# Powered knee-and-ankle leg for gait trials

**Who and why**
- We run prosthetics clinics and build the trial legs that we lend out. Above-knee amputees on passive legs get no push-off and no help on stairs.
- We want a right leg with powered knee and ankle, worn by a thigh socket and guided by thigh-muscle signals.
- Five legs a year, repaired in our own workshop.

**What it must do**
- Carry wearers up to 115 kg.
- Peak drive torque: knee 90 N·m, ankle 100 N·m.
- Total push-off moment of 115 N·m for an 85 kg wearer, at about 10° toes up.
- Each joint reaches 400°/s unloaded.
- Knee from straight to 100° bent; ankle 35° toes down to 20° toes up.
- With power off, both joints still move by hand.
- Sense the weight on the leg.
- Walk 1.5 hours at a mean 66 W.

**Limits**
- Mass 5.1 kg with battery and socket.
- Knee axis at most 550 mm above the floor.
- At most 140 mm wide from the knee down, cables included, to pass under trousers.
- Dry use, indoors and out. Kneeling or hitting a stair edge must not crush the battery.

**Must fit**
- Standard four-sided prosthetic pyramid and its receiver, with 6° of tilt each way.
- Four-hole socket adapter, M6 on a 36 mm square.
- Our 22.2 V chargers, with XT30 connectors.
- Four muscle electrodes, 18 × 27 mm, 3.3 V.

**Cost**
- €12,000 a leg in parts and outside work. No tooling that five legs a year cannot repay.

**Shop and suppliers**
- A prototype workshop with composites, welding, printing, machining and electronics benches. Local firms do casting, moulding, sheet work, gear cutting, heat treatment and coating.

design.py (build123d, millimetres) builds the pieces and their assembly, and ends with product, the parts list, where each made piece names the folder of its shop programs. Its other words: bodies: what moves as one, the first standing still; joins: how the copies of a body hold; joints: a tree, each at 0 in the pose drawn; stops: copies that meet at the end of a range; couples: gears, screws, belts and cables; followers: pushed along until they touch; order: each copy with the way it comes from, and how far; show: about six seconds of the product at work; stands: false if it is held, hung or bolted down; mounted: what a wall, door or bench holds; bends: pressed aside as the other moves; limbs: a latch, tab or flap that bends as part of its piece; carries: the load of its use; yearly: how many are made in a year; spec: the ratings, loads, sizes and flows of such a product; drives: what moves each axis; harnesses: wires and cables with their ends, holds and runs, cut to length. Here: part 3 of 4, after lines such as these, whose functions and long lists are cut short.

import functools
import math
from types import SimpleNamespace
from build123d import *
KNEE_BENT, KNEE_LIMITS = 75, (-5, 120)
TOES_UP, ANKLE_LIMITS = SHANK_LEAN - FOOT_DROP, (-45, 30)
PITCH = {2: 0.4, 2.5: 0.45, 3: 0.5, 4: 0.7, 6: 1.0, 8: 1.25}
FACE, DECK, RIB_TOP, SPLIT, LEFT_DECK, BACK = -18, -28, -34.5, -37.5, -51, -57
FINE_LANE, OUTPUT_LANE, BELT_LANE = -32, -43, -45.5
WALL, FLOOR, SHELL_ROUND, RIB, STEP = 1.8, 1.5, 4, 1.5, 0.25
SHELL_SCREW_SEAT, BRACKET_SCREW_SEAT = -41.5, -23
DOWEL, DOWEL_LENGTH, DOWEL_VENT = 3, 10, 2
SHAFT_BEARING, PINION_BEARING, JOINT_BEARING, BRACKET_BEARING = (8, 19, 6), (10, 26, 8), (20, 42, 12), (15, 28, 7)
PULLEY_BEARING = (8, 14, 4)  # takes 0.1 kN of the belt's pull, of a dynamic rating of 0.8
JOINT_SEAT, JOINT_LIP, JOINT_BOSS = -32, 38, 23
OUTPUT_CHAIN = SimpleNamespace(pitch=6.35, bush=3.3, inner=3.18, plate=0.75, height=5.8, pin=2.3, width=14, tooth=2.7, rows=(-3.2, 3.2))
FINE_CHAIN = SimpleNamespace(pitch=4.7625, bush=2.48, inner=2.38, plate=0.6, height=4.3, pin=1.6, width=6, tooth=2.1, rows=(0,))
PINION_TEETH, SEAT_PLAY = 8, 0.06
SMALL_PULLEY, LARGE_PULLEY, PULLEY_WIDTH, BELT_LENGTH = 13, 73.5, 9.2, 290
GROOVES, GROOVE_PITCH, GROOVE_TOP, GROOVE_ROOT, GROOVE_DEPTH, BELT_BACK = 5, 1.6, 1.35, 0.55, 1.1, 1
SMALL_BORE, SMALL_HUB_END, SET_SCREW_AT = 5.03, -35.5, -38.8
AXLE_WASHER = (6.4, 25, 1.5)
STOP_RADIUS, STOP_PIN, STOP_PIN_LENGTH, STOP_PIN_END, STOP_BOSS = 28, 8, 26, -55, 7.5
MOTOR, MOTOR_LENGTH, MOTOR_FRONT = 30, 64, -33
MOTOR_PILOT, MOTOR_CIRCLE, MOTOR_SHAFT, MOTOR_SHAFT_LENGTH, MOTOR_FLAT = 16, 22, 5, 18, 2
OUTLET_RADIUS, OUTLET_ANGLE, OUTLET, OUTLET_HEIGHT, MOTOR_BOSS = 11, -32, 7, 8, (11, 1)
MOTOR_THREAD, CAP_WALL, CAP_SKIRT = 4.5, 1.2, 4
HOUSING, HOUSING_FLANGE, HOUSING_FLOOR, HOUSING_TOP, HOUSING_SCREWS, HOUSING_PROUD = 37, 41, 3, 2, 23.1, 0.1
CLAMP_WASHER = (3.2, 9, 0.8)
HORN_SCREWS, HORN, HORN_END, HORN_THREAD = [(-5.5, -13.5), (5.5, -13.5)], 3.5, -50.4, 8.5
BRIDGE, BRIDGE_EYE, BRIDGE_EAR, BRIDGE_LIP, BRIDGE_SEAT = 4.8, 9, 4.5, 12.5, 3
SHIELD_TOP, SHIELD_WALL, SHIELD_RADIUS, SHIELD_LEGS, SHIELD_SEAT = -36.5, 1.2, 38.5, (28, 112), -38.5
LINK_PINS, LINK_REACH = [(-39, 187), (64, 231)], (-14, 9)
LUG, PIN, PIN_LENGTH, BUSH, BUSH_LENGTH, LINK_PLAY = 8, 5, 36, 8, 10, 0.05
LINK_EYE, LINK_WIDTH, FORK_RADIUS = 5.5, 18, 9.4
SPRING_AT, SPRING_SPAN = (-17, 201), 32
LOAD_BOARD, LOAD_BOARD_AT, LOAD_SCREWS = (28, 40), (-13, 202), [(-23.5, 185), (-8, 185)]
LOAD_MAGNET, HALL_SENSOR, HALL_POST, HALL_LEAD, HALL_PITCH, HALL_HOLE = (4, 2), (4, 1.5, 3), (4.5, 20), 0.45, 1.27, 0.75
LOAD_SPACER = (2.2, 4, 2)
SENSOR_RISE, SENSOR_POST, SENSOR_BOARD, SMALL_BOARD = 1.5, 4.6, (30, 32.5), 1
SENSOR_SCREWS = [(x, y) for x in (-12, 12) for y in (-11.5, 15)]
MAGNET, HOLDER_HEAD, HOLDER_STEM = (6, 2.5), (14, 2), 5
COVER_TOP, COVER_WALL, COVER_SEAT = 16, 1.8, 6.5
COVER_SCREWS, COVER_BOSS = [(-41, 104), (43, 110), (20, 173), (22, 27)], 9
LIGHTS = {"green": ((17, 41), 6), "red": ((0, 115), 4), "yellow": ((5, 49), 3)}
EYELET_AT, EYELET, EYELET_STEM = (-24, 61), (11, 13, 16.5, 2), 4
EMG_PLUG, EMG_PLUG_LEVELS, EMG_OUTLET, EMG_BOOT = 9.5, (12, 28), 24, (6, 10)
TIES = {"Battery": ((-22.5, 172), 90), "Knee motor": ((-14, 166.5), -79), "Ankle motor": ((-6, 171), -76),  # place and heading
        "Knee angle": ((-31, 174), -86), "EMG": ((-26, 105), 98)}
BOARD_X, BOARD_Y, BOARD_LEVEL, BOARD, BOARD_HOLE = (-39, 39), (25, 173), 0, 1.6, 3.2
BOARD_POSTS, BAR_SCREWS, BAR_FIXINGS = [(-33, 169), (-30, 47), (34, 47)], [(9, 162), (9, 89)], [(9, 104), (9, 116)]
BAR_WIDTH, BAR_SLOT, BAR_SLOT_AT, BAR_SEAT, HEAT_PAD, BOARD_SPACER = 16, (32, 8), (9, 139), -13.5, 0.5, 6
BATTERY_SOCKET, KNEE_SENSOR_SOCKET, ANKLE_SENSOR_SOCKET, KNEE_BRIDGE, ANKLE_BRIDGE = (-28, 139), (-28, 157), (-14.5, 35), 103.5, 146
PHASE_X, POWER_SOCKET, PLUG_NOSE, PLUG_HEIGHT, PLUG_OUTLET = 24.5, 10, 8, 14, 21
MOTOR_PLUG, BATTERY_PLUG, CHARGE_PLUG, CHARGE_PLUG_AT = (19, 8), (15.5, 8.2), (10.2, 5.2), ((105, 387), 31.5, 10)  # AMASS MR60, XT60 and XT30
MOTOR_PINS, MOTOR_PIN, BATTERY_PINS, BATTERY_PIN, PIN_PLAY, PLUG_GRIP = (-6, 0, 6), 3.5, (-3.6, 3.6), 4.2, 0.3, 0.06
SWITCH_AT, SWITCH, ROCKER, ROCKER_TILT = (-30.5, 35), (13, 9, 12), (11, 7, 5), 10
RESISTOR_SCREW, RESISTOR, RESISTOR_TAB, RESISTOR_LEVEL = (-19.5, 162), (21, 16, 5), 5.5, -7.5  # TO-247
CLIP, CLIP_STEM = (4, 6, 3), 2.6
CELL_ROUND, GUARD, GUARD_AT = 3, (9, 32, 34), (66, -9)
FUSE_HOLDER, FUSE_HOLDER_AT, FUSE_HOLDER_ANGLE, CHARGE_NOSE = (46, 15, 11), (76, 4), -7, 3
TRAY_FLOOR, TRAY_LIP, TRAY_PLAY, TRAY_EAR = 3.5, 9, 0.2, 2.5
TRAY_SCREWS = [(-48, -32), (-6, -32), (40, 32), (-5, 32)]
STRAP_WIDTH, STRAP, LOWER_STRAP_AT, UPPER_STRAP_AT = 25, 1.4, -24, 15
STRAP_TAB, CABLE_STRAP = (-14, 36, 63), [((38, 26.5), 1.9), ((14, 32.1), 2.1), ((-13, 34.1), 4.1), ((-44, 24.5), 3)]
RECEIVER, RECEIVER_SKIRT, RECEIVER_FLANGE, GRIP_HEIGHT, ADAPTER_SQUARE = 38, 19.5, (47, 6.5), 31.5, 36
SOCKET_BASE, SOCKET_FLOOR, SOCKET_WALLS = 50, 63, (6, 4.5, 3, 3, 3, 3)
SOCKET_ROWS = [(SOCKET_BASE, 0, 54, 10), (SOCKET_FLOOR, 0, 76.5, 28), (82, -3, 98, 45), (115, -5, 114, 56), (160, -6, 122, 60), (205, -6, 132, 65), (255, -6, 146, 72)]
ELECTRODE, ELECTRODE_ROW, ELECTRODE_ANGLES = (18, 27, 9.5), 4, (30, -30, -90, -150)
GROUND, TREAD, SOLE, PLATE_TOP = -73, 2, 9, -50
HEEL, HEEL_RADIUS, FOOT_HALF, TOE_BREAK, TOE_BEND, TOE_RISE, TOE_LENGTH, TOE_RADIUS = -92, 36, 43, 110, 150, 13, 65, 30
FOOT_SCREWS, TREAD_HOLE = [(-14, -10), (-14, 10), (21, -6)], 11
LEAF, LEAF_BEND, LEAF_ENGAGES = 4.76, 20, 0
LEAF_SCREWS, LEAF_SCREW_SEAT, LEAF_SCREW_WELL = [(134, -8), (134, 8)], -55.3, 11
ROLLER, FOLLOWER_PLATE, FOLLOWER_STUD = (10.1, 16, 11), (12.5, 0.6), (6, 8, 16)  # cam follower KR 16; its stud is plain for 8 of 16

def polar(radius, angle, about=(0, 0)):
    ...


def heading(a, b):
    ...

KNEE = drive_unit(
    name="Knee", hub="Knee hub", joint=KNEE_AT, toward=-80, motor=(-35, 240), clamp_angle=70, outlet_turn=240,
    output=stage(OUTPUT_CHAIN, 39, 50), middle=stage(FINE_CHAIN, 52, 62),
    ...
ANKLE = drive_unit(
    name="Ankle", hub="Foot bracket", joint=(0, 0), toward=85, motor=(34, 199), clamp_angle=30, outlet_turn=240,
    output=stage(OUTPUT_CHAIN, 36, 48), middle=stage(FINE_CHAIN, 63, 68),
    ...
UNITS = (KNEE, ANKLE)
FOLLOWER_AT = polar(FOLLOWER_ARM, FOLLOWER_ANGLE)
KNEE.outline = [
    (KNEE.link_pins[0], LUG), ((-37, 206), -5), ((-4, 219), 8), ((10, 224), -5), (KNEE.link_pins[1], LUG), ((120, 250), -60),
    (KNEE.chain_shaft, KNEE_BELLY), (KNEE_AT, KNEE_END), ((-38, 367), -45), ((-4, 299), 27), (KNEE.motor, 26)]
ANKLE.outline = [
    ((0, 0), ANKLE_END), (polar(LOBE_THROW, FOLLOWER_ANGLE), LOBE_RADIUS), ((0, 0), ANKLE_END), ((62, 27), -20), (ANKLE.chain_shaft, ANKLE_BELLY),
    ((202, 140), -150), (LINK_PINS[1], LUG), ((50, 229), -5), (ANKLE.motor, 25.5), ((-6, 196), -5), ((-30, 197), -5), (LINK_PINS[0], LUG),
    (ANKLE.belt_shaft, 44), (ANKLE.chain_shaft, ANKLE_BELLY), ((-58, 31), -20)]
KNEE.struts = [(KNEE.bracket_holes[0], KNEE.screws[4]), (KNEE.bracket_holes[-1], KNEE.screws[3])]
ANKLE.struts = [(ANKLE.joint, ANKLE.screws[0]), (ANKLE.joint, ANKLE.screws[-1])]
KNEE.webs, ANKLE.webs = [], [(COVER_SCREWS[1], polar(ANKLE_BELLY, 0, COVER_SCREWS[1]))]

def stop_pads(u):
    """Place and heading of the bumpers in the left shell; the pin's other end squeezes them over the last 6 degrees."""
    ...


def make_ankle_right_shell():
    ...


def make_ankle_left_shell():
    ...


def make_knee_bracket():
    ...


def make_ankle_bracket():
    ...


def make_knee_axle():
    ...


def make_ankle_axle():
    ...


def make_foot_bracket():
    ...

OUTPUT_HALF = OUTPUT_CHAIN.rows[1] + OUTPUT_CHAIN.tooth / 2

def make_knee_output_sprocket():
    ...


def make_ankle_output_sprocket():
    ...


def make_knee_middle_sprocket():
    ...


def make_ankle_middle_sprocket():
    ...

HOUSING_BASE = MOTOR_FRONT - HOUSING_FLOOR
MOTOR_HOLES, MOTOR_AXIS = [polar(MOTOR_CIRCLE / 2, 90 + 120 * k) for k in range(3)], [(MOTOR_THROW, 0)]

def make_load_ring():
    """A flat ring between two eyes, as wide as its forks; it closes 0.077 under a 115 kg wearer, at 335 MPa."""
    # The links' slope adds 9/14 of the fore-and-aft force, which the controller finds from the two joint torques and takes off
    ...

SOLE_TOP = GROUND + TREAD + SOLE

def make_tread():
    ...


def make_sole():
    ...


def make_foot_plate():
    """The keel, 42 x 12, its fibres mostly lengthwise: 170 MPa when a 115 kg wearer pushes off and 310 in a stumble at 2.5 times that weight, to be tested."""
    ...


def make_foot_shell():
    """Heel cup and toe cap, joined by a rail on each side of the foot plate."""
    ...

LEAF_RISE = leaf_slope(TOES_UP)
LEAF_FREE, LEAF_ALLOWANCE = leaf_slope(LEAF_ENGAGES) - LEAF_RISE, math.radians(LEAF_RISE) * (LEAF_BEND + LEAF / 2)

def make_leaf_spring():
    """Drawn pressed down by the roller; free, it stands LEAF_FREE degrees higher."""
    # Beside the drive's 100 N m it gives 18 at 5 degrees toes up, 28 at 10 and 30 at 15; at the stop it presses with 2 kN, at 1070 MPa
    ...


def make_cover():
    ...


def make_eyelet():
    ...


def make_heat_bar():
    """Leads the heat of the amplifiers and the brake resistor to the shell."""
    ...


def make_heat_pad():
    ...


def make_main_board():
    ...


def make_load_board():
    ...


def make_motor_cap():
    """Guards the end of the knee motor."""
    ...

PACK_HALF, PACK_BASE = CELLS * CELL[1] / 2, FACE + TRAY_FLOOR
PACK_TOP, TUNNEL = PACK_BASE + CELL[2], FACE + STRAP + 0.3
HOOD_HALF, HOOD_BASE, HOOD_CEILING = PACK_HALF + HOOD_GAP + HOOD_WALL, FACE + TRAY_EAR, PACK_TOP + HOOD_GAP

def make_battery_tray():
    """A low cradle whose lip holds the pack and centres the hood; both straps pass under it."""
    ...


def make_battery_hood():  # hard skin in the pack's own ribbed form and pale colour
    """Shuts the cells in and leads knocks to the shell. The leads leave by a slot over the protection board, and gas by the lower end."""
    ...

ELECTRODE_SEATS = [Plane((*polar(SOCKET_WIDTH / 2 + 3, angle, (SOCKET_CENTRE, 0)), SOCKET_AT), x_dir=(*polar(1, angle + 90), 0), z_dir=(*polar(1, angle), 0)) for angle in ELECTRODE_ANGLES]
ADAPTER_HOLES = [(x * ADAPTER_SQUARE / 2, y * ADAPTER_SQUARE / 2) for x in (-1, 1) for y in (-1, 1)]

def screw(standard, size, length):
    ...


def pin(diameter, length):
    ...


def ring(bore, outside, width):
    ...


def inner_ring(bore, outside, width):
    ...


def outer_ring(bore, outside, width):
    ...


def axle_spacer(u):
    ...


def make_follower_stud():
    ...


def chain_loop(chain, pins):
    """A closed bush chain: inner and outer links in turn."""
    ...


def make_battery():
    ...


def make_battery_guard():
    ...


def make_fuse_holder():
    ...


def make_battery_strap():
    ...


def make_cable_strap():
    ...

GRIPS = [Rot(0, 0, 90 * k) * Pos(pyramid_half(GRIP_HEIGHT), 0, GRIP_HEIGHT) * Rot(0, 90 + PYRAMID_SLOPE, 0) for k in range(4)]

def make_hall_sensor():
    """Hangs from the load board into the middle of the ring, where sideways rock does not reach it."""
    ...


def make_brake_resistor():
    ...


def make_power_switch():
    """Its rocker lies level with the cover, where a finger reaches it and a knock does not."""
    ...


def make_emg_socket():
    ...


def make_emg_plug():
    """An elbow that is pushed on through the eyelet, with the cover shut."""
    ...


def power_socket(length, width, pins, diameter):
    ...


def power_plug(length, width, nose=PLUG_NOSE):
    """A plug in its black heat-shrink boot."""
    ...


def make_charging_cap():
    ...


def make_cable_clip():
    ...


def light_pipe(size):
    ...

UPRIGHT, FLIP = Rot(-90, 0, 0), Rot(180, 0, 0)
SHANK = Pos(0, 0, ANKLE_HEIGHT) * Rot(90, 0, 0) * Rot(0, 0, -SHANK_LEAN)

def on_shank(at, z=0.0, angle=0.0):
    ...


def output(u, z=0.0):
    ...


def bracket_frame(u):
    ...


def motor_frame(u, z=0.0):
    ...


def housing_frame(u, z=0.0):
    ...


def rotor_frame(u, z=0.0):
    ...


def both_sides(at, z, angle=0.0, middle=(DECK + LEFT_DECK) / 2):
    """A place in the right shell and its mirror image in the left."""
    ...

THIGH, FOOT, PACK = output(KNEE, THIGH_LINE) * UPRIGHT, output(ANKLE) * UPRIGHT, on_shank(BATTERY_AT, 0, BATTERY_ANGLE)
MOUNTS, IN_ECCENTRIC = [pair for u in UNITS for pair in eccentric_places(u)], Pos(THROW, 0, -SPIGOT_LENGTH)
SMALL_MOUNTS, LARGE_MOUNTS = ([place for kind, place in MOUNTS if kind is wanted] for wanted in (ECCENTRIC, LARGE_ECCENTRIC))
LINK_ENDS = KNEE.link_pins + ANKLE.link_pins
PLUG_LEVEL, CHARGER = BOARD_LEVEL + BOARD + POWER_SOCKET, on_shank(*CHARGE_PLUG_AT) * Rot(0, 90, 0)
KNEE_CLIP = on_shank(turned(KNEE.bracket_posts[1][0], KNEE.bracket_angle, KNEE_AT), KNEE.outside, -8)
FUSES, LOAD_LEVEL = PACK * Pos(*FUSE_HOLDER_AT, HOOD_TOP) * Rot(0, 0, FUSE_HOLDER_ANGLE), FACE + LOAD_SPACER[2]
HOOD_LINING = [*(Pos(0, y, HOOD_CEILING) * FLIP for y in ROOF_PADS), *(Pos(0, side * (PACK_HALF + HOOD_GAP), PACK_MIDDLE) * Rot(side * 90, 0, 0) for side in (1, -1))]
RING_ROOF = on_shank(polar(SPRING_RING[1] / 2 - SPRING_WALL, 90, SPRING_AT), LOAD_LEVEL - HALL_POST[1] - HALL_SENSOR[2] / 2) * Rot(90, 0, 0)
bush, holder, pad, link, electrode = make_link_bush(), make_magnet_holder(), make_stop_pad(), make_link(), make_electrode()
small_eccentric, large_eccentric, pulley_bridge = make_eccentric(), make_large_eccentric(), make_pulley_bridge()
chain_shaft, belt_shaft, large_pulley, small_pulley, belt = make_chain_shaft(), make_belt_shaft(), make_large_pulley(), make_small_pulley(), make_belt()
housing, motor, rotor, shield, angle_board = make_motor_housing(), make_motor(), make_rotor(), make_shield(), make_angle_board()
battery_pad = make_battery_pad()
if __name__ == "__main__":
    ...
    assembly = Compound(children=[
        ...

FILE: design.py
        SHANK * make_ankle_right_shell(),  # Ankle right shell-1
        SHANK * make_ankle_left_shell(),  # Ankle left shell-1
        *[on_shank(at, SHELL_SCREW_SEAT) * FLIP * screw("ISO4762", 3, 12) for u in UNITS for at in u.screws],  # Shell screw
        *[on_shank(at, SPLIT - DOWEL_LENGTH / 2) * pin(DOWEL, DOWEL_LENGTH) for u in UNITS for at in u.dowels],  # Shell dowel
        bracket_frame(KNEE) * make_knee_bracket(),  # Knee bracket-1
        bracket_frame(ANKLE) * make_ankle_bracket(),  # Ankle bracket-1
        *[on_shank(at, BRACKET_SCREW_SEAT) * FLIP * screw("ISO4762", 4, 12) for u in UNITS for at in u.bracket_holes],  # Bracket screw
        *[on_shank(at, FACE - DOWEL_LENGTH / 2) * pin(DOWEL, DOWEL_LENGTH) for u in UNITS for at in u.bracket_pins],  # Bracket dowel
        output(KNEE) * make_knee_axle(),  # Knee axle-1
        output(ANKLE) * make_ankle_axle(),  # Ankle axle-1
        *[output(u, JOINT_SEAT) * inner_ring(*JOINT_BEARING) for u in UNITS],  # Joint bearing inner
        *[output(u, JOINT_SEAT) * outer_ring(*JOINT_BEARING) for u in UNITS],  # Joint bearing outer
        *[output(u, u.inside) * inner_ring(*BRACKET_BEARING) for u in UNITS],  # Bracket bearing inner
        *[output(u, u.inside) * outer_ring(*BRACKET_BEARING) for u in UNITS],  # Bracket bearing outer
        output(KNEE, KNEE.hub_ends[1]) * axle_spacer(KNEE),  # Knee spacer-1
        output(ANKLE, ANKLE.hub_ends[1]) * axle_spacer(ANKLE),  # Ankle spacer-1
        *[output(u, OUTPUT_LANE - OUTPUT_HALF) * FLIP * ring(*AXLE_WASHER) for u in UNITS],  # Axle washer
        *[output(u, OUTPUT_LANE - OUTPUT_HALF - AXLE_WASHER[2]) * FLIP * screw("ISO7380", 6, 12) for u in UNITS],  # Axle screw
        output(KNEE) * make_knee_output_sprocket(),  # Knee output sprocket-1
        output(ANKLE) * make_ankle_output_sprocket(),  # Ankle output sprocket-1

        *[on_shank(polar(STOP_RADIUS, u.stop_angle, u.joint), STOP_PIN_END) * pin(STOP_PIN, STOP_PIN_LENGTH) for u in UNITS],  # Stop pin
        *[on_shank(at, BACK + FLOOR, angle) * pad for u in UNITS for at, angle in stop_pads(u)],  # Stop pad
        on_shank((0, 0), OUTPUT_LANE) * chain_loop(OUTPUT_CHAIN, KNEE.output_pins),  # Knee output chain-1
        on_shank((0, 0), OUTPUT_LANE) * chain_loop(OUTPUT_CHAIN, ANKLE.output_pins),  # Ankle output chain-1
        *[on_shank(u.chain_shaft, 0, u.chain_phase) * chain_shaft for u in UNITS],  # Chain shaft
        on_shank(KNEE.chain_shaft, 0, KNEE.chain_phase) * make_knee_middle_sprocket(),  # Knee middle sprocket-1
        on_shank(ANKLE.chain_shaft, 0, ANKLE.chain_phase) * make_ankle_middle_sprocket(),  # Ankle middle sprocket-1
        on_shank((0, 0), FINE_LANE) * chain_loop(FINE_CHAIN, KNEE.middle_pins),  # Knee fine chain-1
        on_shank((0, 0), FINE_LANE) * chain_loop(FINE_CHAIN, ANKLE.middle_pins),  # Ankle fine chain-1
        *[on_shank(u.belt_shaft, 0, u.belt_phase) * belt_shaft for u in UNITS],  # Belt shaft
        *[on_shank(u.belt_shaft, 0, u.belt_phase) * large_pulley for u in UNITS],  # Large pulley
        *[on_shank(u.belt_shaft, 0, heading(u.belt_shaft, u.motor)) * belt for u in UNITS],  # Belt
        *[on_shank(u.belt_shaft, 0, u.shield_angle) * shield for u in UNITS],  # Shield
        *[on_shank(at, SHIELD_SEAT) * FLIP * screw("ISO7380", 3, 16) for u in UNITS for at in u.shield_screws],  # Shield screw
        *[place * IN_ECCENTRIC * inner_ring(*SHAFT_BEARING) for place in SMALL_MOUNTS],  # Shaft bearing inner
        *[place * IN_ECCENTRIC * outer_ring(*SHAFT_BEARING) for place in SMALL_MOUNTS],  # Shaft bearing outer
        *[place * IN_ECCENTRIC * inner_ring(*PINION_BEARING) for place in LARGE_MOUNTS],  # Pinion bearing inner
        *[place * IN_ECCENTRIC * outer_ring(*PINION_BEARING) for place in LARGE_MOUNTS],  # Pinion bearing outer
        *[place * small_eccentric for place in SMALL_MOUNTS],  # Eccentric
        *[place * large_eccentric for place in LARGE_MOUNTS],  # Large eccentric
        *[place * Pos(0, side * kind.screws, kind.thick) * screw("ISO7380", 3, 8) for kind, place in MOUNTS for side in (1, -1)],  # Eccentric screw
        *[housing_frame(u) * housing for u in UNITS],  # Motor housing
        *[housing_frame(u, HORN_END) * pulley_bridge for u in UNITS],  # Pulley bridge
        *[housing_frame(u, HORN_END - BRIDGE_SEAT) * Pos(*at) * FLIP * screw("ISO7380", 3, 10) for u in UNITS for at in HORN_SCREWS],  # Bridge screw
        *[rotor_frame(u, HORN_END) * FLIP * inner_ring(*PULLEY_BEARING) for u in UNITS],  # Pulley bearing inner
        *[rotor_frame(u, HORN_END) * FLIP * outer_ring(*PULLEY_BEARING) for u in UNITS],  # Pulley bearing outer
        *[on_shank(at, FACE + HOUSING_PROUD) * ring(*CLAMP_WASHER) for u in UNITS for at in u.housing_screws],  # Clamp washer
        *[on_shank(at, FACE + HOUSING_PROUD + CLAMP_WASHER[2]) * screw("ISO7380", 3, 6) for u in UNITS for at in u.housing_screws],  # Clamp screw
        *[motor_frame(u, MOTOR_FRONT) * motor for u in UNITS],  # Motor
        *[rotor_frame(u, MOTOR_FRONT) * rotor for u in UNITS],  # Motor rotor
        *[motor_frame(u, HOUSING_BASE) * Pos(*at) * FLIP * screw("ISO7380", 3, 6) for u in UNITS for at in MOTOR_HOLES],  # Motor screw
        *[rotor_frame(u) * small_pulley for u in UNITS],  # Small pulley
        *[rotor_frame(u, SET_SCREW_AT) * Pos(MOTOR_FLAT + 4, 0) * Rot(0, 90, 0) * screw("ISO4026", 3, 4) for u in UNITS],  # Pulley screw
        motor_frame(KNEE, MOTOR_FRONT + MOTOR_LENGTH) * Rot(0, 0, OUTLET_ANGLE) * make_motor_cap(),  # Motor cap-1
        *[on_shank(at, SPLIT, heading((0, 0), LINK_REACH)) * link for at in LINK_PINS],  # Link
        *[place * bush for at in LINK_ENDS for place in both_sides(at, SPLIT + LINK_WIDTH / 2 + LINK_PLAY, 0, SPLIT)],  # Link bush
        *[on_shank(at, SPLIT - PIN_LENGTH / 2) * pin(PIN, PIN_LENGTH) for at in LINK_ENDS],  # Link pin
        on_shank(SPRING_AT, SPLIT) * make_load_ring(),  # Load ring-1
        *[on_shank(u.spring_pin, SPLIT - PIN_LENGTH / 2) * pin(PIN, PIN_LENGTH) for u in UNITS],  # Ring pin
        RING_ROOF * pin(*LOAD_MAGNET),  # Load magnet-1
        *[on_shank(at, FACE) * ring(*LOAD_SPACER) for at in LOAD_SCREWS],  # Load board spacer
        on_shank((0, 0), LOAD_LEVEL) * make_load_board(),  # Load board-1
        on_shank((0, 0), LOAD_LEVEL) * make_hall_sensor(),  # Hall sensor-1
        *[on_shank(at, LOAD_LEVEL + SMALL_BOARD) * screw("ISO4762", 2, 8) for at in LOAD_SCREWS],  # Load board screw
        *[output(u, u.axle_tip) * holder for u in UNITS],  # Magnet holder
        *[output(u, u.axle_tip + HOLDER_HEAD[1] - MAGNET[1]) * pin(*MAGNET) for u in UNITS],  # Angle magnet
        *[bracket_frame(u) * Pos(0, 0, u.sensor_level) * angle_board for u in UNITS],  # Angle board
        *[bracket_frame(u) * Pos(*at, u.sensor_level + SMALL_BOARD) * screw("ISO4762", 2, 5) for u in UNITS for at in SENSOR_SCREWS],  # Angle board screw
        output(ANKLE) * make_foot_bracket(),  # Foot bracket-1
        FOOT * make_foot_plate(),  # Foot plate-1
        *[FOOT * Pos(*at, SOLE_TOP) * FLIP * screw("ISO7380", 6, 25) for at in FOOT_SCREWS],  # Foot screw
        FOOT * Pos(0, 0, PLATE_TOP) * make_leaf_spring(),  # Leaf spring-1
        *[FOOT * Pos(*at, LEAF_SCREW_SEAT) * FLIP * screw("ISO7380", 6, 10) for at in LEAF_SCREWS],  # Leaf screw
        on_shank(FOLLOWER_AT, FACE) * make_follower_stud(),  # Follower stud-1
        on_shank(FOLLOWER_AT, FACE + FOLLOWER_PLATE[1]) * ring(*ROLLER),  # Follower roller-1
        FOOT * make_foot_shell(),  # Foot shell-1
        FOOT * make_sole(),  # Sole-1
        FOOT * make_tread(),  # Tread-1
        SHANK * make_heat_bar(),  # Heat bar-1
        *[on_shank(at, BAR_SEAT) * screw("ISO4762", 3, 10) for at in BAR_FIXINGS],  # Heat bar screw
        on_shank((0, 0), BOARD_LEVEL - HEAT_PAD) * make_heat_pad(),  # Thermal pad-1
        *[on_shank(at, FACE) * ring(BOARD_HOLE, BOARD_SPACER, BOARD_LEVEL - FACE) for at in BOARD_POSTS],  # Board spacer
        on_shank((0, 0), BOARD_LEVEL) * make_main_board(),  # Main board-1
        *[on_shank(at, BOARD_LEVEL + BOARD) * screw("ISO4762", 3, 25) for at in BOARD_POSTS],  # Board screw
        *[on_shank(at, BOARD_LEVEL + BOARD) * screw("ISO7380", 3, 8) for at in BAR_SCREWS],  # Amplifier screw
        SHANK * make_brake_resistor(),  # Brake resistor-1
        on_shank(RESISTOR_SCREW, RESISTOR_LEVEL + RESISTOR[2]) * screw("ISO7380", 3, 20),  # Resistor screw-1
        on_shank(SWITCH_AT, BOARD_LEVEL + BOARD) * make_power_switch(),  # Power switch-1
        SHANK * make_cover(),  # Cover-1
        *[on_shank(at, COVER_SEAT) * screw("ISO4762", 3, 30) for at in COVER_SCREWS],  # Cover screw
        on_shank(EYELET_AT, COVER_TOP) * make_eyelet(),  # Eyelet-1
        on_shank(EYELET_AT) * make_emg_socket(),  # EMG socket-1
        on_shank(EYELET_AT) * make_emg_plug(),  # EMG plug-1
        on_shank(LIGHTS["green"][0]) * light_pipe(LIGHTS["green"][1]),  # Green light pipe-1
        on_shank(LIGHTS["red"][0]) * light_pipe(LIGHTS["red"][1]),  # Red light pipe-1
        on_shank(LIGHTS["yellow"][0]) * light_pipe(LIGHTS["yellow"][1]),  # Yellow light pipe-1
        PACK * make_battery_tray(),  # Battery tray-1
        PACK * make_battery_hood(),  # Battery hood-1
        *[PACK * place * battery_pad for place in HOOD_LINING],  # Battery pad
        *[PACK * Pos(*at, HOOD_BASE + TRAY_EAR) * screw("ISO7380", 3, 10) for at in TRAY_SCREWS],  # Tray screw
        PACK * Pos(0, 0, PACK_BASE) * make_battery(),  # Battery-1
        PACK * Pos(*GUARD_AT, PACK_TOP) * make_battery_guard(),  # Battery protection-1
        FUSES * make_fuse_holder(),  # Fuse holder-1
        on_shank(BATTERY_SOCKET, PLUG_LEVEL) * power_socket(*BATTERY_PLUG, BATTERY_PINS, BATTERY_PIN),  # Battery socket-1
        *[on_shank((PHASE_X, y), PLUG_LEVEL) * power_socket(*MOTOR_PLUG, MOTOR_PINS, MOTOR_PIN) for y in (KNEE_BRIDGE, ANKLE_BRIDGE)],  # Motor socket
        on_shank(BATTERY_SOCKET, PLUG_LEVEL) * power_plug(*BATTERY_PLUG),  # Battery plug-1
        *[on_shank((PHASE_X, y), PLUG_LEVEL) * power_plug(*MOTOR_PLUG) for y in (KNEE_BRIDGE, ANKLE_BRIDGE)],  # Motor plug
        CHARGER * Pos(0, 0, PLUG_HEIGHT) * FLIP * power_plug(*CHARGE_PLUG, CHARGE_NOSE),  # Charging plug-1
        CHARGER * Pos(0, 0, PLUG_HEIGHT) * FLIP * make_charging_cap(),  # Charging cap-1
        KNEE_CLIP * make_cable_clip(),  # Cable clip-1
        PACK * Pos(LOWER_STRAP_AT, 0) * make_battery_strap(),  # Battery strap-1
        PACK * Pos(UPPER_STRAP_AT, 0) * make_cable_strap(),  # Cable strap-1
    ])


# ======== The product
def point(frame, x, y, z=0.0):
    return [round(v, 3) for v in (frame * Pos(x, y, z)).position]


def way(frame, x, y, z=0.0):
    return [round(v, 6) for v in ((frame * Pos(x, y, z)).position - frame.position).normalized()]


def copies(name, count, first=1, step=1):
    return [f"{name}-{first + k * step}" for k in range(count)]


def made(material, finish, *names):
    return {name: {"folder": name.lower().replace(" ", "_"), "material": material, "finish": finish} for name in names}


def bought(name, finish, material=None, grams=None, **more):
    return {key: value for key, value in dict(bought=name, finish=finish, material=material, grams=grams, **more).items() if value}


def put(what, source=None, travel=60):
    step = {"put": [what] if isinstance(what, str) else what}
    return step | {"from": source, "travel": travel} if source else step


def wind(copy):
    return {"put": [copy], "in_place": "wound"}


def group(name, *steps):
    return {"group": name, "steps": list(steps)}


RIGHT, LEFT = [0, -1, 0], [0, 1, 0]
SHANK_UP, THIGH_UP, FOOT_UP, FOOT_DOWN = way(SHANK, 0, 1), way(THIGH, 0, 0, 1), way(FOOT, 0, 0, 1), way(FOOT, 0, 0, -1)
SILVER, BLACK, STEEL, DARK_STEEL = "aluminium", "black plastic", "steel", "blackened steel"
MOTOR_NAME = "brushless DC motor, 4-pole, 30 x 64, 24 V 200 W, 16500 rpm, with Hall sensors, winding thermistor and leads"
BATTERY_NAME = "lithium-polymer battery 6S 22.2 V 4.5 Ah 25C with protection board, cell monitor and thermistor"
FOLLOWER_NAME, PULLEY_BEARING_NAME = "sealed needle cam follower KR 16 PP", "ball bearing MR148 ZZ, 8 x 14 x 4"
MOTOR_RATED, MOTOR_RPM, EFFICIENCY = 0.125, 15300, 0.9  # N m without end; unloaded at 22.2 V; of the three stages


def ratio(u):
    return LARGE_PULLEY / SMALL_PULLEY * u.middle.teeth * u.output.teeth / PINION_TEETH**2


def output_copies(u, n):
    shared = ("Joint bearing inner", "Bracket bearing inner", "Axle washer", "Axle screw", "Stop pin", "Magnet holder", "Angle magnet")
    return [*(f"{u.name} {name}-1" for name in ("axle", "spacer", "output sprocket")), *(f"{name}-{n}" for name in shared)]


def drive_bodies(u, n):
    joint = u.name.lower()
    return {f"{joint} chain shaft": [f"Chain shaft-{n}", f"{u.name} middle sprocket-1", f"Pinion bearing inner-{n}", f"Shaft bearing inner-{3 * n - 2}"],
            f"{joint} belt shaft": [f"Belt shaft-{n}", f"Large pulley-{n}", *copies("Shaft bearing inner", 2, 3 * n - 1)],
            f"{joint} rotor": [f"Motor rotor-{n}", f"Small pulley-{n}", f"Pulley screw-{n}", f"Pulley bearing inner-{n}"]}


def drive_joints(u):
    shafts = {"chain shaft": u.chain_shaft, "belt shaft": u.belt_shaft, "rotor": u.motor}
    return [{"name": f"{u.name.lower()} {name}", "type": "hinge", "on": "shank", "moves": f"{u.name.lower()} {name}", "at": point(SHANK, *at, SPLIT), "axis": RIGHT}
            for name, at in shafts.items()]


def drive_couples(u, n):
    joint = u.name.lower()
    return [{"follows": f"{joint} chain shaft", "drive": joint, "between": [f"Chain shaft-{n}", f"{u.name} output sprocket-1"], "belt": f"{u.name} output chain-1"},
            {"follows": f"{joint} belt shaft", "drive": f"{joint} chain shaft", "between": [f"Belt shaft-{n}", f"{u.name} middle sprocket-1"], "belt": f"{u.name} fine chain-1"},
            {"follows": f"{joint} rotor", "drive": f"{joint} belt shaft", "between": [f"Small pulley-{n}", f"Large pulley-{n}"], "belt": f"Belt-{n}"}]


def drive_joins(u, n):
    """Outer rings, bushes and pins are pressed in, hubs and sprockets onto their hexagons; pulleys sit in retaining compound; magnets and pads are bonded."""
    right, left, bracket, sprocket, shaft = (f"{u.name} {name}-1" for name in ("right shell", "left shell", "bracket", "output sprocket", "axle"))
    pressed = [(f"Joint bearing outer-{n}", right), (f"Bracket bearing outer-{n}", bracket), (f"Pinion bearing outer-{n}", f"Large eccentric-{n}"),
               (f"Pulley bearing outer-{n}", f"Pulley bridge-{n}"), (f"Bracket bearing inner-{n}", shaft), (f"{u.hub}-1", shaft), (sprocket, shaft),
               (f"{u.name} middle sprocket-1", f"Chain shaft-{n}"), (f"Stop pin-{n}", sprocket), (f"Ring pin-{n}", "Load ring-1"), (f"Ring pin-{n}", right)]
    pressed += zip(copies("Shaft bearing outer", 3, 3 * n - 2), copies("Eccentric", 3, 3 * n - 2))
    pressed += zip(copies("Link bush", 4, 4 * n - 3), [right, left] * 2)
    pressed += zip(copies("Link pin", 2, 2 * n - 1), copies("Link", 2))
    pressed += [(dowel, right) for dowel in copies("Shell dowel", 2, 2 * n - 1)] + [(dowel, bracket) for dowel in copies("Bracket dowel", 2, 2 * n - 1)]
    bonded = [(f"Large pulley-{n}", f"Belt shaft-{n}"), (f"Small pulley-{n}", f"Motor rotor-{n}"), (f"Pulley bearing inner-{n}", f"Small pulley-{n}"),
              (f"Magnet holder-{n}", shaft), (f"Angle magnet-{n}", f"Magnet holder-{n}"), *((pad, left) for pad in copies("Stop pad", 2, 2 * n - 1))]
    return [[*pair, "press"] for pair in pressed] + [[*pair, "glue"] for pair in bonded]


def drive_order(u, n, hub, *fitted_first):
    """A drive unit is built up in its right shell and closed with the left; then a bridging spanner turns its eccentrics in pairs, and they are locked."""
    def bearing(name, k):
        return [f"{name} bearing outer-{k}", f"{name} bearing inner-{k}"]

    name, first, mounts = u.name.lower(), 4 * n - 3, range(3 * n - 2, 3 * n + 1)
    right_screws, left_screws = ([*copies("Eccentric screw", 2, k), *copies("Eccentric screw", 2, k + 4)] for k in (8 * n - 7, 8 * n - 5))
    return [
        *(group(f"eccentric {k}", put(f"Eccentric-{k}"), put(bearing("Shaft", k), side)) for k, side in zip(mounts, (LEFT, LEFT, RIGHT))),
        group(f"large eccentric {n}", put(f"Large eccentric-{n}"), put(bearing("Pinion", n), RIGHT)),
        group(f"pulley bridge {n}", put(f"Pulley bridge-{n}"), put(bearing("Pulley", n), RIGHT)),
        group(f"{name} axle", put(f"{u.name} axle-1"), put(hub, RIGHT, 80)),
        group(f"{name} bracket", put(f"{u.name} bracket-1"), put(bearing("Bracket", n), LEFT), put(copies("Bracket dowel", 2, 2 * n - 1), LEFT)),
        group(f"{name} motor", put(f"Motor housing-{n}"), put([f"Motor-{n}", f"Motor rotor-{n}"], RIGHT), put(f"Small pulley-{n}", LEFT),
              put(f"Pulley screw-{n}", way(rotor_frame(u), 1, 0)), put(copies("Motor screw", 3, 3 * n - 2), LEFT)),
        group(f"{name} chain shaft", put(f"Chain shaft-{n}"), put(f"{u.name} middle sprocket-1", RIGHT)),
        group(f"{name} sprocket", put(f"{u.name} output sprocket-1"), put(f"Stop pin-{n}", RIGHT)),
        group(f"{name} lid", put(f"{u.name} left shell-1"), put(copies("Link bush", 2, first + 1, 2), RIGHT), put(copies("Stop pad", 2, 2 * n - 1), RIGHT)),
        group(f"{name} unit",
              put(f"{u.name} right shell-1"), put(copies("Link bush", 2, first, 2) + copies("Shell dowel", 2, 2 * n - 1), LEFT),
              put(bearing("Joint", n), RIGHT), *fitted_first, put(f"@{name} axle", RIGHT, 80), put(f"{u.name} spacer-1", RIGHT),
              put(f"@{name} bracket", RIGHT), put(copies("Bracket screw", 4, first), LEFT),
              put(f"@eccentric {mounts[0]}", RIGHT), put(f"@eccentric {mounts[1]}", RIGHT), put(right_screws, RIGHT),
              put(f"@{name} motor", RIGHT), put(copies("Clamp washer", 2, 2 * n - 1), RIGHT), put(copies("Clamp screw", 2, 2 * n - 1), RIGHT),
              put(f"@{name} chain shaft", LEFT), put(f"Belt shaft-{n}", LEFT), wind(f"{u.name} fine chain-1"),
              put(f"@{name} sprocket", LEFT), put(f"Axle washer-{n}", LEFT), put(f"Axle screw-{n}", LEFT), wind(f"{u.name} output chain-1"),
              put(f"Shield-{n}", LEFT), put(copies("Shield screw", 2, 2 * n - 1), LEFT), put(f"Large pulley-{n}", LEFT),
              wind(f"Belt-{n}"),  # it is endless: laid in the large pulley, it slips over the small one with the housing turned slack
              put(f"@pulley bridge {n}", LEFT), put(copies("Bridge screw", 2, 2 * n - 1), LEFT),
              put(f"@{name} lid", LEFT), put(copies("Shell screw", len(u.screws), 1 + (n - 1) * len(KNEE.screws)), LEFT),
              put(f"@large eccentric {n}", LEFT), put(f"@eccentric {mounts[2]}", LEFT), put(left_screws, LEFT),
              put(f"Magnet holder-{n}", RIGHT), put(f"Angle magnet-{n}", RIGHT), put(f"Angle board-{n}", RIGHT), put(copies("Angle board screw", 4, first), RIGHT))]


def female(size, points, z0, z1):
    return [{"male": False, "d": size, "pitch": PITCH[size], "from": [*at, z0], "to": [*at, z1]} for at in points]


def stride(knee, ankle, seconds):
    return {"move": {"knee": knee - KNEE_BENT, "ankle": ankle - TOES_UP}, "seconds": seconds}


# ---- Wiring
# Rails: 22.2 V from the battery through its protection board and a 20 A fuse on the pack to both bridges (9.2 A a motor without end, 41 A for under a second);
#   behind a 0.5 A fuse and the switch, which thus cuts both drives: 12 V 0.5 A for the gate drivers, 5 V 0.5 A for the motors' Hall sensors,
#   and from that 3.3 V 0.3 A for controllers, electrodes and the other sensors. The leg has no brakes, fan or stop button.
# Above 27 V a chopper burns braking power in a 3.9 ohm resistor. The charging lead has its own 7.5 A fuse on the pack.
# Battery: J1. Knee motor: driver U6, J7, Hall sensors and thermistor J8. Ankle motor: driver U9, J9, Hall sensors and thermistor J10.
# Knee angle: SPI on J3. Ankle angle: SPI on J4. Load cell: analogue, J5. Four electrodes: analogue, J6.
FINE_WIRE, SENSOR_WIRE, LEAD_LEVEL = "AWG28 PTFE", "AWG26 silicone", MOTOR_FRONT + MOTOR_LENGTH + 5
ANGLE_NETS = ["+3V3", "GND", "SCK", "MOSI", "MISO", "CS"]
EMG_NETS, COLOURS = ["+3V3", "GND", "EMG4", "EMG3", "EMG2", "EMG1"], ["red", "black", "yellow", "green", "blue", "white"]


def led(frame, *places):
    return [point(frame, *at) for at in places]


def main_socket(reference):
    return {"board": "Main board-1", "ref": reference, "keyed": "label"}


def elbow_plug(reference, kind, plug, at, out, height=PLUG_OUTLET):
    return {"on": "Main board-1", "ref": reference, "by": kind, "keyed": "label", "drawn": plug, "at": point(SHANK, *at, height), "out": way(SHANK, *out)}


def tied_to_cover(name, diameter):
    at, angle = TIES[name]
    return {"tie": "Cover-1", "at": point(SHANK, *at, COVER_TOP + diameter / 2), "along": way(SHANK, *polar(1, angle))}


def sleeved(*via):
    return {"via": list(via), "cover": "braid"}


def under_strap(lane):
    return {"by": "Cable strap-1", "at": point(PACK, UPPER_STRAP_AT, *CABLE_STRAP[lane][0]), "along": way(PACK, 1, 0)}


def motor_harness(u, n, sockets, leaves, length, places, fork):
    """Three phases, five Hall sensor leads and the thermistor's in one sleeve, which forks short of the two plugs."""
    joint, outlet = u.name.upper(), polar(OUTLET_RADIUS, u.housing_angle + u.outlet_turn + OUTLET_ANGLE, u.motor)
    mouth = on_shank(polar(OUTLET / 2, leaves, outlet), LEAD_LEVEL, leaves)
    pins = [polar(1.7, 120 * k) for k in range(3)] + [polar(2.9, angle) for angle in (50, 70, 170, 190, 290, 310)]
    halls = ["+5V", "GND", *(f"{joint}_HALL{k}" for k in (1, 2, 3)), f"{joint}_HEAT"]
    return {
        "name": f"{u.name} motor", "after": "Cable clip-1",
        "ends": {"motor": {"on": f"Motor-{n}", "by": "lead", "at": point(mouth, 0, 0), "out": way(mouth, 1, 0), "pins": {str(k): point(mouth, 0, *at) for k, at in enumerate(pins, 1)}},
                 "phases": sockets[0], "halls": sockets[1]},
        "holds": {"cover": tied_to_cover(f"{u.name} motor", 7.6), "fork": {"at": point(SHANK, *fork[0], PLUG_OUTLET), "along": way(SHANK, *fork[1])}},
        "runs": [sleeved("motor", length[0], *led(SHANK, *places[:-1]), "cover", length[1], "fork", length[2], "phases"),
                 sleeved("fork", length[3], *led(SHANK, places[-1]), "halls")],
        "wires": [[f"{joint}_{phase}", f"motor.{k}", f"phases.{k}", "AWG16 silicone black", 9.2] for k, phase in enumerate("ABC", 1)]
        + [[net, f"motor.{k + 3}", f"halls.{k}", f"{FINE_WIRE} {colour}", 0.02] for k, (net, colour) in enumerate(zip(halls, COLOURS), 1)]}


def angle_harness(u, n, socket, bus, run, holds):
    nets = [*ANGLE_NETS[:2], *(f"{net}>{net}{bus}" for net in ANGLE_NETS[2:5]), f"CS>{u.name.upper()}_CS"]
    return {"name": f"{u.name} angle", "after": "Cable clip-1", "ends": {"sensor": {"board": f"Angle board-{n}", "ref": "J1"}, "main": main_socket(socket)},
            "holds": holds, "runs": [sleeved("sensor", *run, "main")],
            "wires": [[net, f"sensor.{k}", f"main.{k}", f"{SENSOR_WIRE} black", 0.02] for k, net in enumerate(nets, 1)]}


def power_leads(copy, frame, at, out, row):
    return {"on": copy, "by": "lead", "at": point(frame, *at), "out": way(frame, *out), "row": way(frame, *row), "pitch": 3.8}


def fuse_leads(x, y, out, row):
    return power_leads("Fuse holder-1", FUSES, (x, y, FUSE_HOLDER[2] / 2), out, row)


def taped_to_socket(row, angle, along):
    """A hold on the socket's wall; along is round it and up it."""
    z, x, width, radius = SOCKET_ROWS[row]
    corner = [math.copysign(width / 2 - radius, v) for v in polar(1, angle)]
    flare = (SOCKET_ROWS[row + 1][2] - SOCKET_ROWS[row - 1][2]) / (SOCKET_ROWS[row + 1][0] - SOCKET_ROWS[row - 1][0]) / 2
    return {"by": "tape", "on": "Socket-1", "at": point(THIGH, *polar(radius + 2, angle, (x + corner[0], corner[1])), z),
            "along": way(THIGH * Rot(0, 0, angle), flare * along[1], *along)}


def inline_plug(out, mate):
    return {"body": "thigh", "by": "JST PH 6", "at": point(THIGH, 36.5, -31, 42), "out": way(THIGH, 0, 0, out), "row": RIGHT, "mates": mate}


HARNESSES = [
    {"name": "Load cell", "after": "Amplifier screw-1", "ends": {"sensor": {"board": "Load board-1", "ref": "J1"}, "main": main_socket("J5")},
     "runs": [["sensor", 33, "main"]],
     "wires": [[net, f"sensor.{k}", f"main.{4 - k}", f"{FINE_WIRE} black", 0.01] for k, net in enumerate(("+3V3", "LOAD", "GND"), 1)]},
    angle_harness(KNEE, 1, "J3", 2, [86, *led(PACK, (70, 30, 39), (50, 36, 31)), "strap", 184, *led(PACK, (-24, 35, 17), (-57, 32, 10)),
                                     *led(SHANK, (-17, 252, 10), (-13, 230, 12), (-29, 198, 16)), "cover", 30, *led(SHANK, (-29, 163, 21))],
                  {"strap": under_strap(0), "cover": tied_to_cover("Knee angle", 4.2)}),
    angle_harness(ANKLE, 2, "J4", 4, [40, *led(SHANK, (-2, 29, 30), (-10, 35, 26))], {}),
    {"name": "Pack leads", "after": "Fuse holder-1",
     "ends": {"pack": power_leads("Battery protection-1", PACK, (GUARD_AT[0] + GUARD[0] / 2, -22, PACK_TOP), (0, 1, 0.9), (1, 0)),
              "fuses": fuse_leads(-2, -FUSE_HOLDER[1] / 2, (0, -1), (1, 0))},
     "runs": [["pack", 22, "fuses"]],
     "wires": [["GND", "pack.1", "fuses.1", "AWG14 silicone black", 12], ["CELLS", "pack.2", "fuses.2", "AWG14 silicone red", 12]]},
    {"name": "Battery", "after": "Cable clip-1",
     "ends": {"pack": fuse_leads(-FUSE_HOLDER[0] / 2, 0, (-1, -0.7), (0, 1)),
              "main": elbow_plug("J1", "XT60", "Battery plug-1", polar(BATTERY_PLUG[0] / 2, 90, BATTERY_SOCKET), (0.25, 1))},
     "holds": {"strap": under_strap(2), "cover": tied_to_cover("Battery", 8.6)},
     "runs": [sleeved("pack", 44.5, "strap",
                      174, *led(SHANK, (38, 268, 37), (22, 243, 35), (-4, 228, 28), (-21, 205, 22)), "cover", 26, "main")],
     "wires": [["GND", "pack.1", "main.1", "AWG14 silicone black", 12], ["PACK", "pack.2", "main.2", "AWG14 silicone red", 12]]},
    {"name": "Charging lead", "after": "Cable clip-1",
     "ends": {"pack": fuse_leads(9, -FUSE_HOLDER[1] / 2, (1, -0.6), (0, 0, 1)),
              "plug": {"on": "Charging plug-1", "drawn": "Charging plug-1", "by": "XT30", "at": point(CHARGER, 0, 0), "out": way(CHARGER, 0, 0, -1), "row": way(CHARGER, 0, 1)}},
     "runs": [sleeved("pack", 25.5, "plug")],
     "wires": [["GND", "pack.1", "plug.1", "AWG16 silicone black", 4.5], ["CHARGE", "pack.2", "plug.2", "AWG16 silicone black", 4.5]]},
    motor_harness(KNEE, 1, (elbow_plug("J7", "MR60 3", "Motor plug-1", (PHASE_X - MOTOR_PLUG[1] / 2, KNEE_BRIDGE + 3), (-1, 0.7)), main_socket("J8")), 145, (196.5, 51.5, 21, 50),
                  [(-58, 262, 36), (-54, 283, 36), (-40, 290, 36), (-27, 280, 37), (-23, 258, 38), (-23, 225, 38), (-19, 195, 30), (PHASE_X, KNEE_BRIDGE + 3, 28)],
                  ((7, 122), (0.6, -0.8))),
    motor_harness(ANKLE, 2, (elbow_plug("J9", "MR60 3", "Motor plug-2", (PHASE_X - MOTOR_PLUG[1] / 2, ANKLE_BRIDGE - 3), (-1, 0.3)), main_socket("J10")), 112, (191, 22.5, 19.5, 50),
                  [(31, 230, 41), (18, 254, 44), (2, 266, 41), (-11, 258, 39), (-14, 230, 36), (-11, 198, 29), (PHASE_X, ANKLE_BRIDGE - 2, 28)],
                  ((4, 152), (0.75, -0.65))),
    {"name": "Electrodes", "after": "Electrode-4",
     "ends": {"plug": inline_plug(1, "EMG.plug"),
              **{net: {"body": "thigh", "by": "splice", "at": point(THIGH, x, y, z), "along": THIGH_UP} for net, x, y, z in (("plus", 38.5, -31.3, 62), ("minus", 40, -32.5, 80))},
              **{f"site{k}": {"on": f"Electrode-{k}", "by": "lead", "at": point(THIGH * seat.location, 0, -ELECTRODE[1] / 2 - 2, 1.2),
                              "out": way(THIGH, 0, 0, -1), "row": way(THIGH * seat.location, 1, 0), "pitch": 0.9} for k, seat in enumerate(ELECTRODE_SEATS, 1)}},
     "holds": {"fork": taped_to_socket(3, -35, (0, 1)), "front": taped_to_socket(3, 10, (1, 0)), "side": taped_to_socket(3, -95, (1, 0))},
     "runs": [sleeved("plug", 18.5, "plus", 18.5, "minus", 36, "fork"), sleeved("fork", 58, "front", 42, "site1"), sleeved("fork", 31, "site2"), sleeved("fork", 82, "site3"),
              sleeved("fork", 78, "side", 75, "site4")],
     "wires": [["+3V3", "plug.1", "plus.1", f"{FINE_WIRE} red", 0.01], ["GND", "plug.2", "minus.1", f"{FINE_WIRE} black", 0.01]]
     + [[net, start, f"site{k}.{pin}", f"{FINE_WIRE} {colour}", 0.001] for k in (1, 2, 3, 4)
        for pin, net, start, colour in ((1, "+3V3", "plus.1", "red"), (2, "GND", "minus.1", "black"), (3, f"EMG{k}", f"plug.{7 - k}", "white"))]},

    {"name": "EMG", "after": "Electrode-4",
     "ends": {"main": elbow_plug("J6", "M8 6", "EMG plug-1", polar(EMG_BOOT[1], 90, EYELET_AT), (0, 1), EMG_OUTLET), "plug": inline_plug(-1, "Electrodes.plug")},
     "holds": {"cover": tied_to_cover("EMG", 4.2), "strap": under_strap(1),
               "knee": {"by": "Cable clip-1", "at": point(KNEE_CLIP, 0, 0, CLIP[1] / 2), "along": way(KNEE_CLIP, 0, 1)}},
     "runs": [sleeved("main", 35.5, "cover",
                      253, *led(SHANK, (-37, 140, 20), (-38, 170, 22), (-35, 210, 36), (-24, 255, 46), (-5, 288, 40), (16, 307, 35)), "strap",
                      99, *led(SHANK, (47, 358, 34), (66, 385, 40)), "knee", 103, *led(SHANK, (68, 426, 57), (46, 443, 60)), "plug")],
     "wires": [[net, f"main.{k}", f"plug.{k}", f"{SENSOR_WIRE} black", 0.01] for k, net in enumerate(EMG_NETS, 1)]}]

NUMBERED = list(zip(UNITS, (1, 2)))
SOCKETS, PLUGS = ([f"Battery {half}-1", f"EMG {half}-1", *copies(f"Motor {half}", 2)] for half in ("socket", "plug"))
SOLDERED = [*SOCKETS, "Power switch-1"]
SHANK_PIECES = {
    1: ["Knee right shell", "Knee left shell", "Ankle right shell", "Ankle left shell", "Knee bracket", "Ankle bracket", "Knee output chain", "Ankle output chain",
        "Knee fine chain", "Ankle fine chain", "Motor cap", "Load ring", "Load magnet", "Load board", "Heat bar", "Thermal pad", "Main board", "Cover", "Eyelet",
        "Green light pipe", "Red light pipe", "Yellow light pipe", "Battery tray", "Battery hood", "Battery", "Battery protection", "Battery strap", "Cable strap",
        "Battery socket", "Battery plug", "Charging plug", "Charging cap", "Cable clip", "Fuse holder", "EMG socket", "EMG plug", "Power switch",
        "Brake resistor", "Resistor screw", "Hall sensor", "Follower stud"],
    2: ["Joint bearing outer", "Bracket bearing outer", "Belt", "Shield", "Motor housing", "Motor", "Link", "Ring pin", "Load board spacer", "Load board screw",
        "Angle board", "Heat bar screw", "Amplifier screw", "Motor socket", "Motor plug", "Pinion bearing outer", "Large eccentric",
        "Pulley bridge", "Pulley bearing outer"],
    3: ["Board spacer", "Board screw"],
    4: ["Shell dowel", "Bracket dowel", "Stop pad", "Shield screw", "Clamp washer", "Clamp screw", "Link pin", "Cover screw", "Tray screw", "Bridge screw", "Battery pad"],
    6: ["Motor screw", "Shaft bearing outer", "Eccentric"],
    8: ["Bracket screw", "Link bush", "Angle board screw"],
    13: ["Shell screw"],
    16: ["Eccentric screw"]}

product = {
    "name": "Powered knee and ankle prosthesis",
    "yearly": 5,
    "pieces": {
        **made("aluminium 7075-T6", SILVER, "Knee right shell", "Knee left shell", "Ankle right shell", "Ankle left shell", "Knee bracket", "Ankle bracket",
               "Foot bracket", "Link", "Eccentric", "Large eccentric", "Motor housing", "Pulley bridge", "Large pulley", "Socket plate"),
        **made("aluminium 6061-T6", SILVER, "Heat bar", "Magnet holder", "Eyelet"),
        **made("alloy steel 42CrMo4", DARK_STEEL, "Knee hub", "Knee axle", "Ankle axle", "Chain shaft", "Belt shaft", "Knee output sprocket", "Ankle output sprocket",
               "Knee middle sprocket", "Ankle middle sprocket", "Load ring"),
        **made("stainless steel 303", "stainless steel", "Small pulley"),
        **made("spring steel", "#c4b9a0 paint", "Leaf spring"),
        **made("carbon fibre", BLACK, "Foot plate"),  # in epoxy, with a glass layer outside
        **made("foam", "black rubber", "Foot shell", "Sole", "Battery pad"),
        **made("rubber NR", "black rubber", "Tread"),
        **made("TPU", "black rubber", "Stop pad"),
        **made("silicone", "grey rubber", "Thermal pad", "Socket seal"),
        **made("PA12", BLACK, "Cover", "Battery tray", "Motor cap", "Socket"),
        **made("PA12", "white plastic", "Shield", "Battery hood"),
        **made("FR4", "#15382a plastic", "Main board", "Angle board"),
        **made("FR4", BLACK, "Load board"),
        "Motor": bought(MOTOR_NAME, "stainless steel", STEEL, 288, threads=female(3, MOTOR_HOLES, 0, MOTOR_THREAD)),
        "Motor rotor": bought(MOTOR_NAME, STEEL, STEEL, 12),
        "Belt": bought(f"V-ribbed belt, {GROOVES} ribs, PH section, {BELT_LENGTH} long, polyurethane on stretch-free polyester cord", "black rubber", "rubber", 4),
        **{f"{u.name} output chain": bought(f"chain ANSI 25-2, {u.output.links} links, closed by a riveted link", STEEL, STEEL, round(1.7 * u.output.links)) for u in UNITS},
        **{f"{u.name} fine chain": bought(f"bush chain size 15, {u.middle.links} links, closed by a riveted link", STEEL, STEEL, round(0.36 * u.middle.links)) for u in UNITS},
        **{f"{name} bearing {half}": bought(f"BEARING {size}", STEEL)  # sealed on both sides
           for name, size in {"Joint": 6004, "Bracket": 6902, "Pinion": 6000, "Shaft": 698}.items() for half in ("inner", "outer")},
        **{f"Pulley bearing {half}": bought(PULLEY_BEARING_NAME, STEEL, "bearing steel 100Cr6", 1) for half in ("inner", "outer")},
        "Follower stud": bought(FOLLOWER_NAME, STEEL, "bearing steel 100Cr6", 9, threads=[
            {"male": True, "d": FOLLOWER_STUD[0], "pitch": PITCH[6], "from": [0, 0, -FOLLOWER_STUD[1]], "to": [0, 0, -FOLLOWER_STUD[2]]}]),
        "Follower roller": bought(FOLLOWER_NAME, STEEL, "bearing steel 100Cr6", 10),
        "Link bush": bought("flanged sintered bronze bush 5 x 8 x 10, filled with PTFE", "bronze", "sintered bronze", 2.4),
        "Battery": bought(BATTERY_NAME, "#dedee2 plastic", "lithium-polymer cells", 590),
        "Battery protection": bought(BATTERY_NAME, "#1d3328 plastic", "FR4", 15),
        "Battery strap": bought("hook-and-loop strap 25 x 300", "#2c2c30 plastic", "fabric", 5),
        "Cable strap": bought("hook-and-loop strap 25 x 300", "black rubber", "fabric", 5),
        "Battery socket": bought("XT60 upright board socket", BLACK, "nylon", 3),
        "Motor socket": bought("MR60 upright board socket", BLACK, "nylon", 4),
        "Battery plug": bought("XT60 plug with heat-shrink elbow", BLACK, "nylon", 4),
        "Motor plug": bought("MR60 plug with heat-shrink elbow", BLACK, "nylon", 5),
        "Charging plug": bought("XT30 plug with heat-shrink boot", BLACK, "nylon", 1),
        "Charging cap": bought("dust cap for an XT30 plug", BLACK, "nylon", 0.2),
        "Fuse holder": bought("sleeved twin blade fuse holder with leads, fuses 20 A and 7.5 A 32 V", "black rubber", "nylon", 10),
        "EMG socket": bought("M8 6-pin upright board socket", "nickel", "nylon", 2),
        "EMG plug": bought("M8 6-pin snap-in elbow plug", BLACK, "nylon", 3),
        "Power switch": bought("upright board rocker switch 30 V 2 A", BLACK, "nylon", 3),
        "Brake resistor": bought("thick-film resistor 3.9 ohm 150 W, TO-247 with insulated base", BLACK, "ceramic", 4),
        "Hall sensor": bought("linear Hall sensor DRV5055A4 in TO-92, on a three-pin riser 4.5 x 20", BLACK, "nylon", 0.4),
        "Suction valve": bought("one-way expulsion valve for suction sockets, with release button", BLACK, "ABS", 4),
        "Cable clip": bought("push-mount cable tie for a 2.5 hole", BLACK, "nylon", 0.1),
        "Pyramid receiver": bought("prosthetic pyramid receiver with four-hole flange", "stainless steel", "titanium grade 2", 85, threads=[
            *female(6, ADAPTER_HOLES, SOCKET_BASE + RECEIVER_FLANGE[1], SOCKET_BASE),
            *({"male": False, "d": 8, "pitch": PITCH[8], "from": point(grip, 0, 0, 12), "to": point(grip, 0, 0, 5)} for grip in GRIPS)]),
        "Electrode": bought("active bipolar EMG electrode 3.3 V 1 mA, with lead", "grey plastic", "ABS", 5),
        **{f"{colour.title()} light pipe": bought(f"light pipe {size} x 12.5, {colour}", f"{tint} plastic", "PC", 0.3)
           for (colour, (_, size)), tint in zip(LIGHTS.items(), ("#4fe8b8", "#ee3040", "#c8c060"))},
        "Angle magnet": bought("MAGNET 6x2.5", "nickel"),  # magnetised across its diameter
        "Load magnet": bought("MAGNET 4x2", "nickel"),
        "Knee spacer": bought("round spacer 15.1 x 19 x 12", SILVER, "aluminium 6061-T6", 3.4),
        "Ankle spacer": bought("shim ring 15 x 19 x 1", STEEL, STEEL, 1),
        "Axle washer": bought("wide washer 6.4 x 25 x 1.5", "zinc steel", STEEL, 5),
        "Clamp washer": bought("wide washer 3.2 x 9 x 0.8", "stainless steel", "stainless steel 304", 0.4),
        "Board spacer": bought("round spacer 3.2 x 6 x 18", SILVER, "aluminium 6061-T6", 1),
        "Load board spacer": bought("round spacer 2.2 x 4 x 2", SILVER, "aluminium 6061-T6", 0.1),
        **dict.fromkeys(("Shell dowel", "Bracket dowel"), bought("ISO2338 3x10", STEEL)),
        **dict.fromkeys(("Link pin", "Ring pin"), bought("hardened dowel pin ISO 8734 5 x 36", STEEL, "bearing steel 100Cr6", 5.5)),
        "Stop pin": bought("hardened dowel pin ISO 8734 8 x 26", STEEL, "bearing steel 100Cr6", 10),
        # Every screw is set in medium threadlocker
        **{name: bought(size, "stainless steel") for name, size in {
            "Socket screw": "ISO10642 M6x16", "Bridge screw": "ISO7380 M3x10", "Resistor screw": "ISO7380 M3x20", "Shield screw": "ISO7380 M3x16",
            "Eccentric screw": "ISO7380 M3x8", "Clamp screw": "ISO7380 M3x6", "Motor screw": "ISO7380 M3x6", "Load board screw": "ISO4762 M2x8",
            "Angle board screw": "ISO4762 M2x5", "Heat bar screw": "ISO4762 M3x10", "Board screw": "ISO4762 M3x25", "Amplifier screw": "ISO7380 M3x8"}.items()},
        **{name: bought(size, DARK_STEEL) for name, size in {
            "Alignment screw": "ISO4026 M8x12", "Bracket screw": "ISO4762 M4x12", "Axle screw": "ISO7380 M6x12", "Pulley screw": "ISO4026 M3x4",
            "Foot screw": "ISO7380 M6x25", "Leaf screw": "ISO7380 M6x10", "Cover screw": "ISO4762 M3x30", "Tray screw": "ISO7380 M3x10"}.items()},
        "Shell screw": bought("ISO4762 M3x12", DARK_STEEL),  # class 12.9, tightened to 1.9 N m, so that the halves work as one box
    },
    "bodies": {
        "thigh": ["Socket-1", "Pyramid receiver-1", "Knee hub-1", *output_copies(KNEE, 1)],
        "shank": [copy for count, names in SHANK_PIECES.items() for name in names for copy in copies(name, count)],
        "foot": ["Foot bracket-1", "Foot plate-1", "Leaf spring-1", "Foot shell-1", "Sole-1", "Tread-1",
                 *copies("Foot screw", len(FOOT_SCREWS)), *copies("Leaf screw", len(LEAF_SCREWS)), *output_copies(ANKLE, 2)],
        "roller": ["Follower roller-1"],
        **drive_bodies(KNEE, 1), **drive_bodies(ANKLE, 2),
    },
    "joins": [
        *drive_joins(KNEE, 1), *drive_joins(ANKLE, 2),
        *([copy, "Socket-1", "glue"] for copy in [*copies("Electrode", 4), "Suction valve-1", "Socket plate-1"]),  # bedded airtight
        ["Socket seal-1", "Socket plate-1", "glue"], ["Charging cap-1", "Charging plug-1", "press"],
        *([copy, "Battery hood-1", "glue"] for copy in ["Fuse holder-1", *copies("Battery pad", len(HOOD_LINING))]),
        *([f"{name}-1", "Cover-1", "glue"] for name in ("Eyelet", "Green light pipe", "Red light pipe", "Yellow light pipe")),
        ["Load magnet-1", "Load ring-1", "glue"], ["Motor cap-1", "Motor-1", "glue"], ["Battery protection-1", "Battery-1", "glue"],
        ["Cable clip-1", "Knee bracket-1", "press"], ["Hall sensor-1", "Load board-1", "solder"],
        *([copy, "Main board-1", "solder"] for copy in [*SOLDERED, "Brake resistor-1"]),
        *([*pair, "press"] for pair in zip(PLUGS, SOCKETS)),  # plugged by hand, and held by their sprung contacts
        ["Sole-1", "Foot plate-1", "glue"], ["Foot shell-1", "Sole-1", "glue"], ["Tread-1", "Sole-1", "glue"],
        ["Battery strap-1", "Battery hood-1", "tie"], ["Battery strap-1", "Battery tray-1", "tie"], ["Cable strap-1", "Battery tray-1", "tie"],
    ],
    "joints": [
        {"name": "knee", "type": "hinge", "on": "thigh", "moves": "shank", "at": point(SHANK, *KNEE.joint), "axis": LEFT, "range": KNEE.swing},
        {"name": "ankle", "type": "hinge", "on": "shank", "moves": "foot", "at": point(SHANK, *ANKLE.joint), "axis": RIGHT, "range": ANKLE.swing},
        {"name": "roller", "type": "hinge", "on": "shank", "moves": "roller", "at": point(SHANK, *FOLLOWER_AT, FACE), "axis": RIGHT},
        *drive_joints(KNEE), *drive_joints(ANKLE),
    ],
    "limbs": [{"name": "leaf", "of": "Leaf spring-1", "box": [[0, -FOOT_HALF, -1], [TOE_BREAK, FOOT_HALF, 2 * LEAF]],
               "at": point(FOOT, TOE_BREAK, 0, PLATE_TOP + LEAF / 2), "axis": LEFT, "range": [-LEAF_RISE, LEAF_FREE]}],
    "followers": [{"joint": "leaf", "between": ["leaf", "Follower roller-1"], "toward": 1}],
    "bends": [[pad, f"Stop pin-{n}"] for n in (1, 2) for pad in copies("Stop pad", 2, 2 * n - 1)],
    "stops": [{"joint": u.name.lower(), "at": end, "between": [f"Stop pin-{n}", f"{u.name} right shell-1"]} for u, n in NUMBERED for end in u.swing],
    "couples": drive_couples(KNEE, 1) + drive_couples(ANKLE, 2),
    "drives": [{"joint": u.name.lower(), "by": [f"Motor-{n}", f"Motor rotor-{n}"], "rated": round(MOTOR_RATED * ratio(u) * EFFICIENCY), "peak": peak,
                "speed": round(6 * MOTOR_RPM / ratio(u)), "brake": False} for (u, n), peak in zip(NUMBERED, (90, 100))],
